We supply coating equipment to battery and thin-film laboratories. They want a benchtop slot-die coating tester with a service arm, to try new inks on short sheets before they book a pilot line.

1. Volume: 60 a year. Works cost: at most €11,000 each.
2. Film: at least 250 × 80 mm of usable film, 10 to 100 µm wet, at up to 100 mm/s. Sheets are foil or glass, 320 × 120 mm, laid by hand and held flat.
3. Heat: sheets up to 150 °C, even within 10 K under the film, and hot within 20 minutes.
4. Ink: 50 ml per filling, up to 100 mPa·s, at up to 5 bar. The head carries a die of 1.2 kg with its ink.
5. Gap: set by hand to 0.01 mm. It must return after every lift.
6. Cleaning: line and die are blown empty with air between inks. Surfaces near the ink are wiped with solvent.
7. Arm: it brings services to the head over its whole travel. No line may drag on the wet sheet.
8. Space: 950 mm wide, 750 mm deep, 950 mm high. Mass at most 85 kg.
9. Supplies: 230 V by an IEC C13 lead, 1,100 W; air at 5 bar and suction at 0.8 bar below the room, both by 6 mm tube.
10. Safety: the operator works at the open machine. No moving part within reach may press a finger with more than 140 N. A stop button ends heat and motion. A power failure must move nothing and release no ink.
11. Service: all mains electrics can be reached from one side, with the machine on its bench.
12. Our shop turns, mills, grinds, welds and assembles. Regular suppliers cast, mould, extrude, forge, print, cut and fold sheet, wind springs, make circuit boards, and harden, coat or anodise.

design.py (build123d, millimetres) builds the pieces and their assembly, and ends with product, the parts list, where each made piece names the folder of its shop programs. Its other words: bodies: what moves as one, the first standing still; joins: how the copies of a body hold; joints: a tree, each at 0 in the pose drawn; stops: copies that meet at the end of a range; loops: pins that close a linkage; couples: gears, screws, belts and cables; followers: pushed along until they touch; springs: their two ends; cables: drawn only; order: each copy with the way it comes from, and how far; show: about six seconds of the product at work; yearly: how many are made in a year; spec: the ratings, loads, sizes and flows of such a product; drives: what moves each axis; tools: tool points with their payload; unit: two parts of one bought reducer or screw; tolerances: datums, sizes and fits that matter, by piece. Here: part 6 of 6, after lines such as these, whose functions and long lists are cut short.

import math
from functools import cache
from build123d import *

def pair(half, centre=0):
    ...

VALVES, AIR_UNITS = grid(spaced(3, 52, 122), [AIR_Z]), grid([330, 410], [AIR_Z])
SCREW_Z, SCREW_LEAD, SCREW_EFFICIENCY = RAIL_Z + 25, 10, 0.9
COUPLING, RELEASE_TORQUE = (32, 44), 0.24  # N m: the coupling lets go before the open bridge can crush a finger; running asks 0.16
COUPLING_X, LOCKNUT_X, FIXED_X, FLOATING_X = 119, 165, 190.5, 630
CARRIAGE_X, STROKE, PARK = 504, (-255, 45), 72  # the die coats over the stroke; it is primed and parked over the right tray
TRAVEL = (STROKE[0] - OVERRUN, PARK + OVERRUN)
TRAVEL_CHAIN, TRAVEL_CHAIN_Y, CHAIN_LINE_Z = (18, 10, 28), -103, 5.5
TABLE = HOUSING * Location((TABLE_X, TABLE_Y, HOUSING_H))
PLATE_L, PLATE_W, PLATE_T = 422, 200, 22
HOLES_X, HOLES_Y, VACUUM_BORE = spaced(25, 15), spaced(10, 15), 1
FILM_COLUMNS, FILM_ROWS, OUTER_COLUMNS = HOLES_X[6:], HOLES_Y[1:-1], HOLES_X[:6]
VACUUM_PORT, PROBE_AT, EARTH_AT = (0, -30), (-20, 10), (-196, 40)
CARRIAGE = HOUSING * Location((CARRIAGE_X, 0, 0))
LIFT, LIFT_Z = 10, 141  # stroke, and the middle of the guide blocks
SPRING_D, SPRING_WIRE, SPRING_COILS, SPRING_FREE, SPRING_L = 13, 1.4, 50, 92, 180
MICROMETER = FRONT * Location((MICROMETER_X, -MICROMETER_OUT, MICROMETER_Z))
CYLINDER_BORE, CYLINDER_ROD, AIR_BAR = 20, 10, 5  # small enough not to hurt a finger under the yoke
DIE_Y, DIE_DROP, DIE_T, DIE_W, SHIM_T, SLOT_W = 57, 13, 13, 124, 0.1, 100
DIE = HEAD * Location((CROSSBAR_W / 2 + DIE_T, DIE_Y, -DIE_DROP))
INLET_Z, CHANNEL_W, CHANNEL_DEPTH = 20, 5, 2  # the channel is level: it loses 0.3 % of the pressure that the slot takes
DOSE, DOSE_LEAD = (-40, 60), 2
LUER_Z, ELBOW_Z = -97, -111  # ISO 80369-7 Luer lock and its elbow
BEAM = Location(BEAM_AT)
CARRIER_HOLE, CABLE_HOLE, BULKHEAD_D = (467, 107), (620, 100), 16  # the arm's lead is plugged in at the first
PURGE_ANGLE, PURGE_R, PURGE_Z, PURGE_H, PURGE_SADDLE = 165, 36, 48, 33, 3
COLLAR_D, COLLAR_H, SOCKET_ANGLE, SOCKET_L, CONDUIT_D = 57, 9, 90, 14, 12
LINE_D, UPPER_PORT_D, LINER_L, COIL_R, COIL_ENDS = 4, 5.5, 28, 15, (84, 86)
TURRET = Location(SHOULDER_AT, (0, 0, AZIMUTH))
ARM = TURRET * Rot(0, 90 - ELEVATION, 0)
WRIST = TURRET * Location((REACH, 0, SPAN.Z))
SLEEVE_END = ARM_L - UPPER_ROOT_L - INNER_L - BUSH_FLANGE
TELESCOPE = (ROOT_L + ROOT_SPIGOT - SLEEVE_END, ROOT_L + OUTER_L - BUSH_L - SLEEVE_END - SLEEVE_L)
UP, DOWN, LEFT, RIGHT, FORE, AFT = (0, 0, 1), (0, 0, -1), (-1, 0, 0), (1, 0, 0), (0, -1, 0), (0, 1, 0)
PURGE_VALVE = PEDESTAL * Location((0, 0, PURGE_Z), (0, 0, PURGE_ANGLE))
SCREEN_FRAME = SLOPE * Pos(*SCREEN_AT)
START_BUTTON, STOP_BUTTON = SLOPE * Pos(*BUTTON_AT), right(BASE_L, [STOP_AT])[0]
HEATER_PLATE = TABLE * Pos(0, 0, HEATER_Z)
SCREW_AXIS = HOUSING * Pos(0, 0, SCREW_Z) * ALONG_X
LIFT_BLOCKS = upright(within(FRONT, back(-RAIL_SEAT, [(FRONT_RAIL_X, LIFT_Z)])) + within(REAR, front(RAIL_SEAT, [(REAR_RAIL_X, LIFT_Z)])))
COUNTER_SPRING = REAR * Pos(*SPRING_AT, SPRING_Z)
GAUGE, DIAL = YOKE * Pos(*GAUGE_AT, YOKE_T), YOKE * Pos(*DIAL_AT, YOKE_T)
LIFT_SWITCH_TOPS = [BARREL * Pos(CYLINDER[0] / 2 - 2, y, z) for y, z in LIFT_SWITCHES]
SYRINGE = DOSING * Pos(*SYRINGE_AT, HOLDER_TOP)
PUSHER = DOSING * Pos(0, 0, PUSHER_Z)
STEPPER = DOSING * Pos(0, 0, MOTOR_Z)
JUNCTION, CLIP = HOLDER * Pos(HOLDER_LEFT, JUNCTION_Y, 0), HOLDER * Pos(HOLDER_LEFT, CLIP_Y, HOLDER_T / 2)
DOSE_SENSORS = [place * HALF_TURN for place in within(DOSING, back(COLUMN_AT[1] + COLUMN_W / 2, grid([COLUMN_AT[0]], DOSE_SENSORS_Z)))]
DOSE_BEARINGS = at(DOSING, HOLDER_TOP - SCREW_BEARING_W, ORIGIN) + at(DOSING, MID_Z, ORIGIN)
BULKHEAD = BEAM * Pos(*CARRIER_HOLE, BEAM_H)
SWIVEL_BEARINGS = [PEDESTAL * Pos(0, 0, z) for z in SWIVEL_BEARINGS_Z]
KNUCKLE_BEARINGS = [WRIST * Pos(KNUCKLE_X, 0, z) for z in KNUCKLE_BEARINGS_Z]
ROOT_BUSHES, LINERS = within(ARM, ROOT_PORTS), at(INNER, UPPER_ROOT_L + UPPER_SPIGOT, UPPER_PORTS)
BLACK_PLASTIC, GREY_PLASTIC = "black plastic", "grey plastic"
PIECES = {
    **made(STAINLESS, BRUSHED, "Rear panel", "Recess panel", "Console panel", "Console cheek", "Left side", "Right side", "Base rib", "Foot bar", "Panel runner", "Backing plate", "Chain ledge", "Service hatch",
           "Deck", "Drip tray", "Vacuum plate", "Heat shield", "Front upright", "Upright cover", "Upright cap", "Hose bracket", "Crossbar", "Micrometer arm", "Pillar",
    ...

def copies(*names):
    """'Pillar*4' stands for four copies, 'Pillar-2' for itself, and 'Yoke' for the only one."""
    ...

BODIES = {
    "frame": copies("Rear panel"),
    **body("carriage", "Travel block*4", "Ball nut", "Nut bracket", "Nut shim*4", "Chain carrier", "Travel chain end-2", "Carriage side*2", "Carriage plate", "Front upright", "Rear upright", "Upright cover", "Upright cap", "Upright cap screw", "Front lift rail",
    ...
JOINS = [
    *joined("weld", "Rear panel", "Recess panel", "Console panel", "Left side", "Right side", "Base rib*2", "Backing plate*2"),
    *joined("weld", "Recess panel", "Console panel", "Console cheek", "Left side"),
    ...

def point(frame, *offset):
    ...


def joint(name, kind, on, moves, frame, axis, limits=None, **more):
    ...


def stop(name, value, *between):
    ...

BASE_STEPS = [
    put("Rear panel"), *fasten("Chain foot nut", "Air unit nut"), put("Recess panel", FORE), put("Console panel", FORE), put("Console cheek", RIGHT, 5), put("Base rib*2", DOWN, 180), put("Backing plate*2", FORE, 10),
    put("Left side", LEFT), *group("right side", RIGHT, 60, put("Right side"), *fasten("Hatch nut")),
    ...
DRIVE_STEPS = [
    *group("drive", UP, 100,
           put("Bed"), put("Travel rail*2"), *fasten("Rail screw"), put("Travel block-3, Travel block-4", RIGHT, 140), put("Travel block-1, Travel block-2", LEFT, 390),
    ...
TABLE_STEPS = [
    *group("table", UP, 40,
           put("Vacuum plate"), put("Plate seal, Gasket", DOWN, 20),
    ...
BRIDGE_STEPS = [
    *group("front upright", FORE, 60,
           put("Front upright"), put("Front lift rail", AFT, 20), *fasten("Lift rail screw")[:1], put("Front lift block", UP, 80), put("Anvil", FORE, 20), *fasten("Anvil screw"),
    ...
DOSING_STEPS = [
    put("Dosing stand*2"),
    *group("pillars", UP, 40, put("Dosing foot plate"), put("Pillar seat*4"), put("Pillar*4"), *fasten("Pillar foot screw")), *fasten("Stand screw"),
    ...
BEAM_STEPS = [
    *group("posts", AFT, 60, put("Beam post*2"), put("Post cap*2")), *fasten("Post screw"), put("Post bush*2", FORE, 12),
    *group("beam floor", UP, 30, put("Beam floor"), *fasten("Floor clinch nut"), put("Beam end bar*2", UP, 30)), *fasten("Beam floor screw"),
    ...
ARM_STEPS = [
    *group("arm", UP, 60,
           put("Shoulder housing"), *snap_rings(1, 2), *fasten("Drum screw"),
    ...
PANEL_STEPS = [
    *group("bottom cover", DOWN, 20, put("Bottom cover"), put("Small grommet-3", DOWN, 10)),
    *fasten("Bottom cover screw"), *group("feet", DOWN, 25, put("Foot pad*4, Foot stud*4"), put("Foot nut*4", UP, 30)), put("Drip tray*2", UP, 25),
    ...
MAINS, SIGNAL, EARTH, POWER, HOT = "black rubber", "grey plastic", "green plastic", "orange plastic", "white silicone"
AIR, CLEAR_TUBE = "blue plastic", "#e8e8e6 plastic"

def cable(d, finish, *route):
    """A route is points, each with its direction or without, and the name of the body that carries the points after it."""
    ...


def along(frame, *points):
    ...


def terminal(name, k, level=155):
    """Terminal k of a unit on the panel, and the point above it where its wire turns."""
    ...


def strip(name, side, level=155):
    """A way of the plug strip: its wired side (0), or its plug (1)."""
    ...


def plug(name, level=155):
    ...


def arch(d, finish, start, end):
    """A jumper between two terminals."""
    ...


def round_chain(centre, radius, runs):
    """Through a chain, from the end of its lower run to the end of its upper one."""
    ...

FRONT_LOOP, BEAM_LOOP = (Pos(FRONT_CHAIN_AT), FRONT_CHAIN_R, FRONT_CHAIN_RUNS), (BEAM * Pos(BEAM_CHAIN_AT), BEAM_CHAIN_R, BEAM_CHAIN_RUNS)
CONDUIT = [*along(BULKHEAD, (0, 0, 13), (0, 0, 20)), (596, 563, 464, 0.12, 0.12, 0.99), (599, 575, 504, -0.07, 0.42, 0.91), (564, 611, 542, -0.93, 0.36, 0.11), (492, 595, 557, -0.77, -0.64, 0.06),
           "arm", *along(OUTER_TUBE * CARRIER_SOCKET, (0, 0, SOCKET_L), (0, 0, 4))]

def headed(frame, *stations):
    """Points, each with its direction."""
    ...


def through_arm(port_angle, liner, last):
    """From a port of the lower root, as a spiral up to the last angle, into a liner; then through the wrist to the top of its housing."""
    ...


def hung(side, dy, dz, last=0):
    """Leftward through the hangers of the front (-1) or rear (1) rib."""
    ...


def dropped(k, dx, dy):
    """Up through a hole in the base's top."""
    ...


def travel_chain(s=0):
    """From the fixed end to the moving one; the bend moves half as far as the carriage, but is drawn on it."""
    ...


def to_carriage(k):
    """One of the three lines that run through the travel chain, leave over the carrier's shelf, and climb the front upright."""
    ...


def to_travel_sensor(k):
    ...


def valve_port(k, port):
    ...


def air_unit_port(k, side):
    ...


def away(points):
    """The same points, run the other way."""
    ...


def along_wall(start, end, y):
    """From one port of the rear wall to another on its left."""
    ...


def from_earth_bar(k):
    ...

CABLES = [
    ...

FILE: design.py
    cable(3, EARTH, *from_earth_bar(3), (96, 125, 103), (45, 165, 140), (51, 225, 222), (51, 224, 268), (60, 207, 300), (73, 198, 313), (78, 197, 315)),
    arch(6, MAINS, strip("mains", 0), terminal("Mains filter", 6)),
    arch(6, MAINS, terminal("Mains filter", 0, 125), terminal("Terminal strip", 6, 125)),
    arch(6, MAINS, terminal("Terminal strip", 0), terminal("Power supply", 9)),
    arch(6, MAINS, terminal("Terminal strip", 3), terminal("Contactor", 2)),
    arch(6, MAINS, terminal("Contactor", 4), terminal("Servo drive", 0)),
    arch(6, MAINS, terminal("Contactor", 0), terminal("Solid-state relay", 3)),
    arch(6, MAINS, terminal("Solid-state relay", 1), strip("heater", 0)),
    cable(6, HOT, *strip("heater", 1, 170), (680, 305, 198), (620, 240, 202), *hung(-1, -2, -7), *dropped(0, 5, -3), (68, 219, 266), (92, 220, 286), (130, 224, 290), (180, 262, 325), (300, 300, 327),
          (360, 317, 337), (378, 317, 338)),
    *[cable(1.8, HOT, *along(HEATER_PLATE, (46, y, -3.5), (43, y, -6), (34, y, -8), (24, y, -8), (15, y, -8))) for y in pair(1.2, 53)],
    *[cable(2, HOT, *along(HEATER_PLATE, (15, 46 + dy, -8), (25, 46 + dy, -8), (70, 12 + dy, -8), (83, 10 + dy, -8))) for dy in pair(1.2)],
    arch(2.5, HOT, terminal("Thermocouple module", 0), strip("thermocouple", 0)),
    cable(2.5, HOT, *strip("thermocouple", 1, 170), (680, 290, 196), (620, 240, 208), *hung(-1, 7, -8), *dropped(0, 5, 6), (70, 228, 264), (92, 222, 278), (130, 214, 280),
          (172, 244, 320), (215, 258, 325), (350, 275, 324), (369, 275, 329), (373, 275, 339)),
    cable(6, POWER, *terminal("Servo drive", 9, 175), (615, 325, 208), *hung(1, 4, -7), *dropped(1, -4, 6), (56, 338, 275), (64, 322, 307), (71, 300, 309), (71, 284, 309)),
    cable(5, SIGNAL, *terminal("Servo drive", 7, 175), (598, 320, 208), *hung(1, -5, -7), *dropped(1, -5, -5), (52, 327, 272), (38, 318, 304), (30, 300, 309), (30, 284, 309)),
    # 24 V and signals in the drawer
    arch(4, SIGNAL, terminal("Power supply", 4), plug("supply")),
    arch(4, SIGNAL, plug("stepper"), terminal("Stepper driver", 0)),
    arch(4, SIGNAL, plug("relay"), terminal("Safety relay", 0)),
    arch(4, SIGNAL, plug("logic"), terminal("Controller", 9)),
    arch(6, SIGNAL, plug("controller"), terminal("Controller", 8)),
    arch(4, SIGNAL, plug("limits"), terminal("Servo drive", 4)),
    arch(4, SIGNAL, terminal("Safety relay", 1), strip("stop", 0)),
    arch(4, SIGNAL, terminal("Safety relay", 2), strip("reset", 0)),
    arch(4, SIGNAL, terminal("Safety relay", 3), terminal("Contactor", 1)),
    arch(4, SIGNAL, terminal("Safety relay", 4), terminal("Servo drive", 2)),
    arch(4, SIGNAL, terminal("Controller", 3), terminal("Solid-state relay", 4)),
    arch(5, SIGNAL, terminal("Controller", 5), terminal("Servo drive", 3)),
    arch(4, SIGNAL, terminal("Controller", 1), terminal("Stepper driver", 3)),
    arch(4, SIGNAL, terminal("Controller", 0), terminal("Thermocouple module", 3)),
    arch(4, SIGNAL, terminal("Controller", 6), strip("serial", 0)),
    arch(4.5, MAINS, terminal("Stepper driver", 7), strip("stepper", 0)),
    # from the drawer to the base
    cable(4, SIGNAL, *strip("serial", 1, 165), (680, 250, 196), (600, 150, 195), (530, 112, 135), *along(SCREEN_FRAME, (-4, -42, -72), (-10, -50, -45), (-10, -50, -24))),
    cable(4, SIGNAL, *plug("panel"), (610, 140, 178), (555, 112, 135), *along(SCREEN_FRAME, (16, -42, -72), (10, -50, -45), (10, -50, -24))),
    cable(4, SIGNAL, *plug("fan", 165), (640, 230, 198), (610, 400, 196), (582, 458, 174), (572, 464, 172), (559, 464, 172)),
    cable(4, SIGNAL, *strip("stop", 1, 160), (692, 235, 188), (668, 150, 160), (640, 112, 120), (642, 90, 109), *along(STOP_BUTTON, (0, 0, -62), (0, 0, -44))),
    cable(4, SIGNAL, *strip("reset", 1, 160), (700, 245, 186), (692, 160, 140), *along(START_BUTTON, (0, 0, -66), (0, 0, -44))),
    *[cable(4, SIGNAL, *plug(name, 170), (600, 280 + 4 * k, 215), *hung(1, 4.2 * k - 8, 5, 1), (280, 345, 204), (VALVES[k][0] + 24, 440, 192), *valve_port(k, 2)) for k, name in enumerate(["lift", "ink", "vacuum"])],
    *[cable(3, SIGNAL, *plug(name, 170), *to_travel_sensor(k)) for k, name in enumerate(["left", "home", "right"])],
    # the head's switches
    cable(4, MAINS, *plug("head", 180), (630, 216, 214), *hung(-1, -8, -1), (78, 215, 212), *to_carriage(2), (451, 176, 400), (452, 197, 412), (463, 215, 426),
          "head", (484, 234, 444), (484, 262, 452), (481, 280, 480), (484, 288, 512), (485, 288, 524), (485, 288, 533)),
    *[cable(2, MAINS, "head", *along(place, (0, 0, -1), (0, 0, 8)), (530, place.position.Y + 2, 468), (529, 270, 492), (521, 275 + 3 * k, 522), (507, 282 + 3 * k, 538), (496, 282 + 3 * k, 538))
      for k, place in enumerate(LIFT_SWITCH_TOPS)],
    *[cable(2.5, MAINS, "head", (490, 293, 538), (490, 300, 538), (480, 318, 538), *along(CLIP, (-3.5, 9, -4), (-3.5, 9, 6)), (481, 343, 564), (487, 351, 570), (489, 351, z - 22, *UP),
            (497, 350.5, z - 14), (499, 350.5, z - 8)) for z in [place.position.Z for place in DOSE_SENSORS]],
    cable(2, EARTH, "head", (496, 293, 534), (496, 298, 534), (508, 305, 533), (515, 320, 529), (522, 342, 525), (523, 354, 510), (522, 354, 460), (522, 363, 442), (510, 370, 418), (501.5, 384, 412), (501.5, 400, 400),
          (501.5, 412, 392), (499, 418, 388), (494, 417, 386)),
    # the stepper's lead, to the beam's socket; and the arm's own lead, with a plug at each end, whose contacts are threaded through before they go into their shells
    cable(4.5, MAINS, *strip("stepper", 1, 170), (682, 365, 198), (640, 425, 186), (623, 458, 174), (623, 484, 175), (623, 500, 196), (622, 502, 300), (622, 503, 335), (607, 536, 356),
          *along(BULKHEAD, (0, 0, -30), (0, 0, -13))),
    cable(LINE_D, MAINS, *CONDUIT, *through_arm(SOCKET_ANGLE, 1, 975),
          "head", (512, 371, 738), (502, 356, 739), (499, 343, 748), (507, 335, 757), (520, 343, 760), (526, 357, 759), (527, 367, 772), (527, 364, 792), *along(STEPPER, (0, 25.5, 40), (0, 25, 53))),
    cable(CONDUIT_D, MAINS, *CONDUIT),
    cable(3, MAINS, *plug("purge", 170), (610, 270, 200), (610, 400, 190), (617, 455, 175), (617, 484, 175), (616, 498, 196), (616, 496, 300), (620, 497, 335), (730, 550, 380),
          *along(BEAM, (*CABLE_HOLE, 78), (*CABLE_HOLE, 92), (628, 108, 103), (630, 122, 98), (614, 128, 94), (325, 128, 94)), (400, 588, 416, *LEFT), (344, 593, 415, *LEFT), (330, 579, 418, 0, -0.98, 0.2),
          (344, 565, 422, 0.98, 0, 0.2), (372, 582, 446, 0.3, 0.35, 0.89), *headed(PURGE_VALVE, (PURGE_R, -11, 10, *AFT), (PURGE_R, -8, 10, *AFT))),
    cable(TRAVEL_CHAIN[1], BLACK_PLASTIC, *travel_chain()),  # the travel chain's links are drawn as a round strand
    # air: to the valves, to the throttle block, and from it to cylinder, gauge and ink valve
    *[cable(6, AIR, *along_wall(air_unit_port(0, side), valve_port(k, 0), 440 + 7 * k)) for k, side in enumerate((1, -1))],
    cable(4, MAINS, *away(valve_port(0, 1)), (66, 400, 200), (58, 250, 204), *to_carriage(0), (445, 160, 390), (447, 167, 400), (447, 167, 412)),
    cable(4, "#b8bab8 plastic", *away(valve_port(1, 1)), (100, 400, 203), (56, 250, 200), *to_carriage(1), (451, 168, 393), (447, 187, 406), (443.5, 191, 422), (443.5, 184, 429), (443.5, 175, 429)),
    cable(4, MAINS, "carriage", (450, 174, 434), (450, 186, 434), (455, 205, 434), (480, 212, 431), "head", (520, 212, 430), (541, 218, 436), (546, 230, 443), (538, 236, 444), (529, 236, 444)),
    cable(4, MAINS, "carriage", (450, 174, 424), (450, 183, 423), (459, 194, 417), (468, 195, 427), (468, 195, 442)),
    cable(4, CLEAR_TUBE, "carriage", (447, 167, 450), (446, 168, 462), (444, 190, 488), "head", (458, 235, 510), (480, 270, 525), (495, 282, 522), (496, 283, 511)),
    # ink
    cable(3, CLEAR_TUBE, "head", *along(SYRINGE, (0, 6, ELBOW_Z), (0, 18, ELBOW_Z)), (537, 334, 453), (518, 339, 466), (501, 331, 481), (496, 312, 489, *FORE), (496, 300, 489), (496, 288, 489)),
    cable(4, CLEAR_TUBE, "head", (501, 281, 481), (512, 281, 481), (547, 277, 503), (578, 300, 537), (618, 306, 543), (646, 290, 515), (638, 274, 460), (603, 265, 399), (578, 265, 384), (566, 265, 383)),
    # purge gas
    cable(6, MAINS, (320, 504, 195), (310, 504, 195), (290, 500, 216), (282, 478, 252), (268, 468, 285), (240, 469, 307), (214, 478, 312), (199, 488, 313), *round_chain(*BEAM_LOOP), (285, 490, 425), (305, 490, 425)),
    cable(6, CLEAR_TUBE, (305, 490, 425), (308, 490, 425), (335, 501, 420, 0.66, 0.72, -0.23), (347, 520, 417, 0.44, 0.9, -0.02), (356, 542, 422, 0.23, 0.79, 0.56),
          *along(PURGE_VALVE, (PURGE_R, 0, -16), (PURGE_R, 0, -8))),
    cable(LINE_D, CLEAR_TUBE, *along(PURGE_VALVE, (PURGE_R, 0, PURGE_H + 10), (PURGE_R, 0, PURGE_H + 14)), (357, 558, 534, 0.23, 0.34, 0.91), (383, 580, 562, 0.55, -0.15, 0.82),
          "arm", (392, 556, 584, 0.23, -0.91, 0.34), *headed(ROOT_BUSHES[1], (0, 0, 3, *DOWN)), *through_arm(180, 0, 1025),
          "head", (535, 376, 738), (546, 365, 715), (546, 366, 670), (552, 368, 580), (551, 368, 535), (532, 364, 507), (503, 352, 503), (496, 325, 503, *FORE), (496, 300, 503), (496, 288, 503)),
    # vacuum
    cable(6, AIR, (19, 217, 51.5), (32, 217, 51.5), (49, 217, 54), (55, 217, 68), (60, 222, 95), (75, 300, 150), (140, 410, 186), *valve_port(2, 0)),
    cable(6, AIR, *along_wall(air_unit_port(1, -1), valve_port(2, 1), 433)),
    cable(6, CLEAR_TUBE, *away(air_unit_port(1, 1)), (395, 400, 202), (320, 190, 202), (307, 148, 193), (306, 126, 190), (292, 111, 190.5), *round_chain(*FRONT_LOOP), (147, 111, 286), (168, 120, 298),
          (181, 142, 317), (183, 162, 321), (183, 214, 321), (215, 238, 326), (345, 235, 336.5), (380, 235, 337.5)),
    cable(9, MAINS, (307, 134, 191), (306, 126, 190), (292, 111, 190.5), (280, 111, 191.3), (268, 111, 191.3)),  # sleeves over the tube, at the front chain's ends
    cable(9, MAINS, (133, 111, 286.5), (140, 111, 286.5), (147, 111, 286.5), (154, 112.5, 288.5)),
]

TRAVEL_FORCE = round(2 * math.pi * RELEASE_TORQUE * SCREW_EFFICIENCY * 1000 / SCREW_LEAD)
LIFT_FORCE = round(math.pi / 4 * (CYLINDER_BORE**2 - CYLINDER_ROD**2) * AIR_BAR / 10)

product = {
    "name": "Slot-die coating tester with service arm",
    "yearly": 60,
    "pieces": PIECES,
    "bodies": BODIES,
    "joins": JOINS,
    "joints": [
        # the lift keeps its place while the bridge travels: down to coat, as here, or raised to return
        joint("travel", "slide", "frame", "carriage", CARRIAGE * Pos(0, 0, SCREW_Z), RIGHT, TRAVEL, after={"lift": 0}),
        joint("ball screw", "hinge", "frame", "ball screw", SCREW_AXIS * Pos(0, 0, FIXED_X), UP),
        # the cylinder has 15 of stroke; the 5 below this range are there for the micrometer, which moves the lower stop
        joint("lift", "slide", "carriage", "head", Pos(LIFT_BLOCKS[1].position), UP, (0, LIFT)),
        joint("gap", "screw", "head", "thimble", MICROMETER, UP, (-7200, 2160), pitch=0.5, after={"lift": LIFT}, holds_by=copies("Micrometer sleeve", "Micrometer thimble")),
        joint("dial", "slide", "carriage", "dial plunger", DIAL, UP, (0, LIFT)),
        joint("dose", "slide", "head", "pusher", PUSHER, UP, DOSE),
        joint("lead screw", "hinge", "head", "lead screw", DOSE_BEARINGS[0], UP),
        # the arm has no motors, and its hinges no stops: the head leads it, and their ranges are what the head asks of them with some to spare
        joint("swivel", "hinge", "frame", "turret", SWIVEL_BEARINGS[1], UP, (-80, 16)),
        joint("shoulder", "hinge", "turret", "arm", TURRET, AFT, (-18, 12)),
        joint("telescope", "slide", "arm", "inner tube", ARM * Pos(0, 0, SLEEVE_END), UP, [round(v, 2) for v in TELESCOPE]),
        joint("wrist", "hinge", "inner tube", "knuckle", WRIST, AFT, (-12, 15)),
    ],
    "loops": [{"between": ["knuckle", "head"], "at": point(place, 0, 0, 2.5), "axis": UP} for place in KNUCKLE_BEARINGS],
    "stops": [
        stop("travel", TRAVEL[0], "Carriage side-1", "Buffer-1"),
        stop("travel", TRAVEL[1], "Carriage side-1", "Buffer-3"),
        stop("lift", 0, "Micrometer thimble", "Anvil"),
        stop("lift", LIFT, "Lift cylinder", "Cylinder rod"),
        stop("dose", DOSE[0], "Syringe plunger", "Syringe barrel"),
        stop("dose", DOSE[1], "Linear bush-1", "Bearing plate"),
    ],
    "couples": [
        {"follows": "ball screw", "drive": "travel", "ratio": -360 / SCREW_LEAD, "between": copies("Ball screw", "Ball nut"), "unit": True},
        {"follows": "lead screw", "drive": "dose", "ratio": -360 / DOSE_LEAD, "between": copies("Lead screw", "Lead nut"), "unit": True},
    ],
    "springs": [{"copy": "Counter spring-1", "from": ["head", point(COUNTER_SPRING)], "to": ["carriage", point(COUNTER_SPRING, 0, 0, SPRING_L)]}],
    "followers": [{"joint": "dial", "between": copies("Dial plunger", "Front lift bracket"), "toward": -1}],
    "drives": [
        {"joint": "travel", "by": copies("Servo motor", "Servo shaft"), "rated": TRAVEL_FORCE, "peak": TRAVEL_FORCE, "speed": 100},  # all that the safety coupling passes on
        {"joint": "lift", "by": copies("Cylinder rod", "Lift cylinder"), "rated": LIFT_FORCE, "peak": LIFT_FORCE, "speed": 30},  # on the rod side
        {"joint": "dose", "by": copies("Stepper stator", "Stepper rotor"), "rated": 400, "peak": 520, "speed": 5},  # 0.5 N m at 150 rpm through a screw of 25 %; 5 bar asks 380 N with friction
    ],
    "tools": [{"on": "Die back-1", "at": point(DIE), "payload_kg": 1.2}],
    "tolerances": {"together": [["Die back", "Die front"]]},
    "cables": CABLES,
    "order": BASE_STEPS + DRIVE_STEPS + TABLE_STEPS + BRIDGE_STEPS + DOSING_STEPS + BEAM_STEPS + ARM_STEPS + PANEL_STEPS,
    "show": [
        {"move": {"lift": LIFT, "travel": 0, "dose": 0}, "seconds": 0.4},
        {"move": {"lift": LIFT, "travel": PARK, "dose": 0}, "seconds": 0.8},
        {"move": {"lift": LIFT, "travel": PARK, "dose": -3}, "seconds": 0.7},  # priming, over the tray
        {"move": {"lift": LIFT, "travel": STROKE[1], "dose": -3}, "seconds": 0.4},
        {"move": {"lift": 0, "travel": STROKE[1], "dose": -3}, "seconds": 1},
        {"move": {"lift": 0, "travel": STROKE[0], "dose": -18}, "seconds": 3, "steady": True},
        {"move": {"lift": LIFT, "travel": STROKE[0], "dose": -17.5}, "seconds": 0.4},  # the pump draws the bead back, so that the die returns without a drip
    ],
    "spec": {
        "grams": 70000,
        "volts": 230,
        "watts": 1100,
        "hot": {name: 150 for name in copies("Heater")},  # the plate's highest setting; the heater's sheath runs a little hotter
        "flows": [
            # the first is suction: 0.8 bar below the room's pressure
            {"of": "air", "bar": 0.8, "in": point(TABLE, FILM_COLUMNS[-1], FILM_ROWS[0], PLATE_T - 1), "out": point(TABLE, *VACUUM_PORT, -2), "bore": VACUUM_BORE},
            {"of": "ink", "bar": 5, "in": point(DIE, DIE_T + 4, 0, INLET_Z), "out": point(DIE, SHIM_T / 2, 0, 1), "bore": SHIM_T},
        ],
    },
}
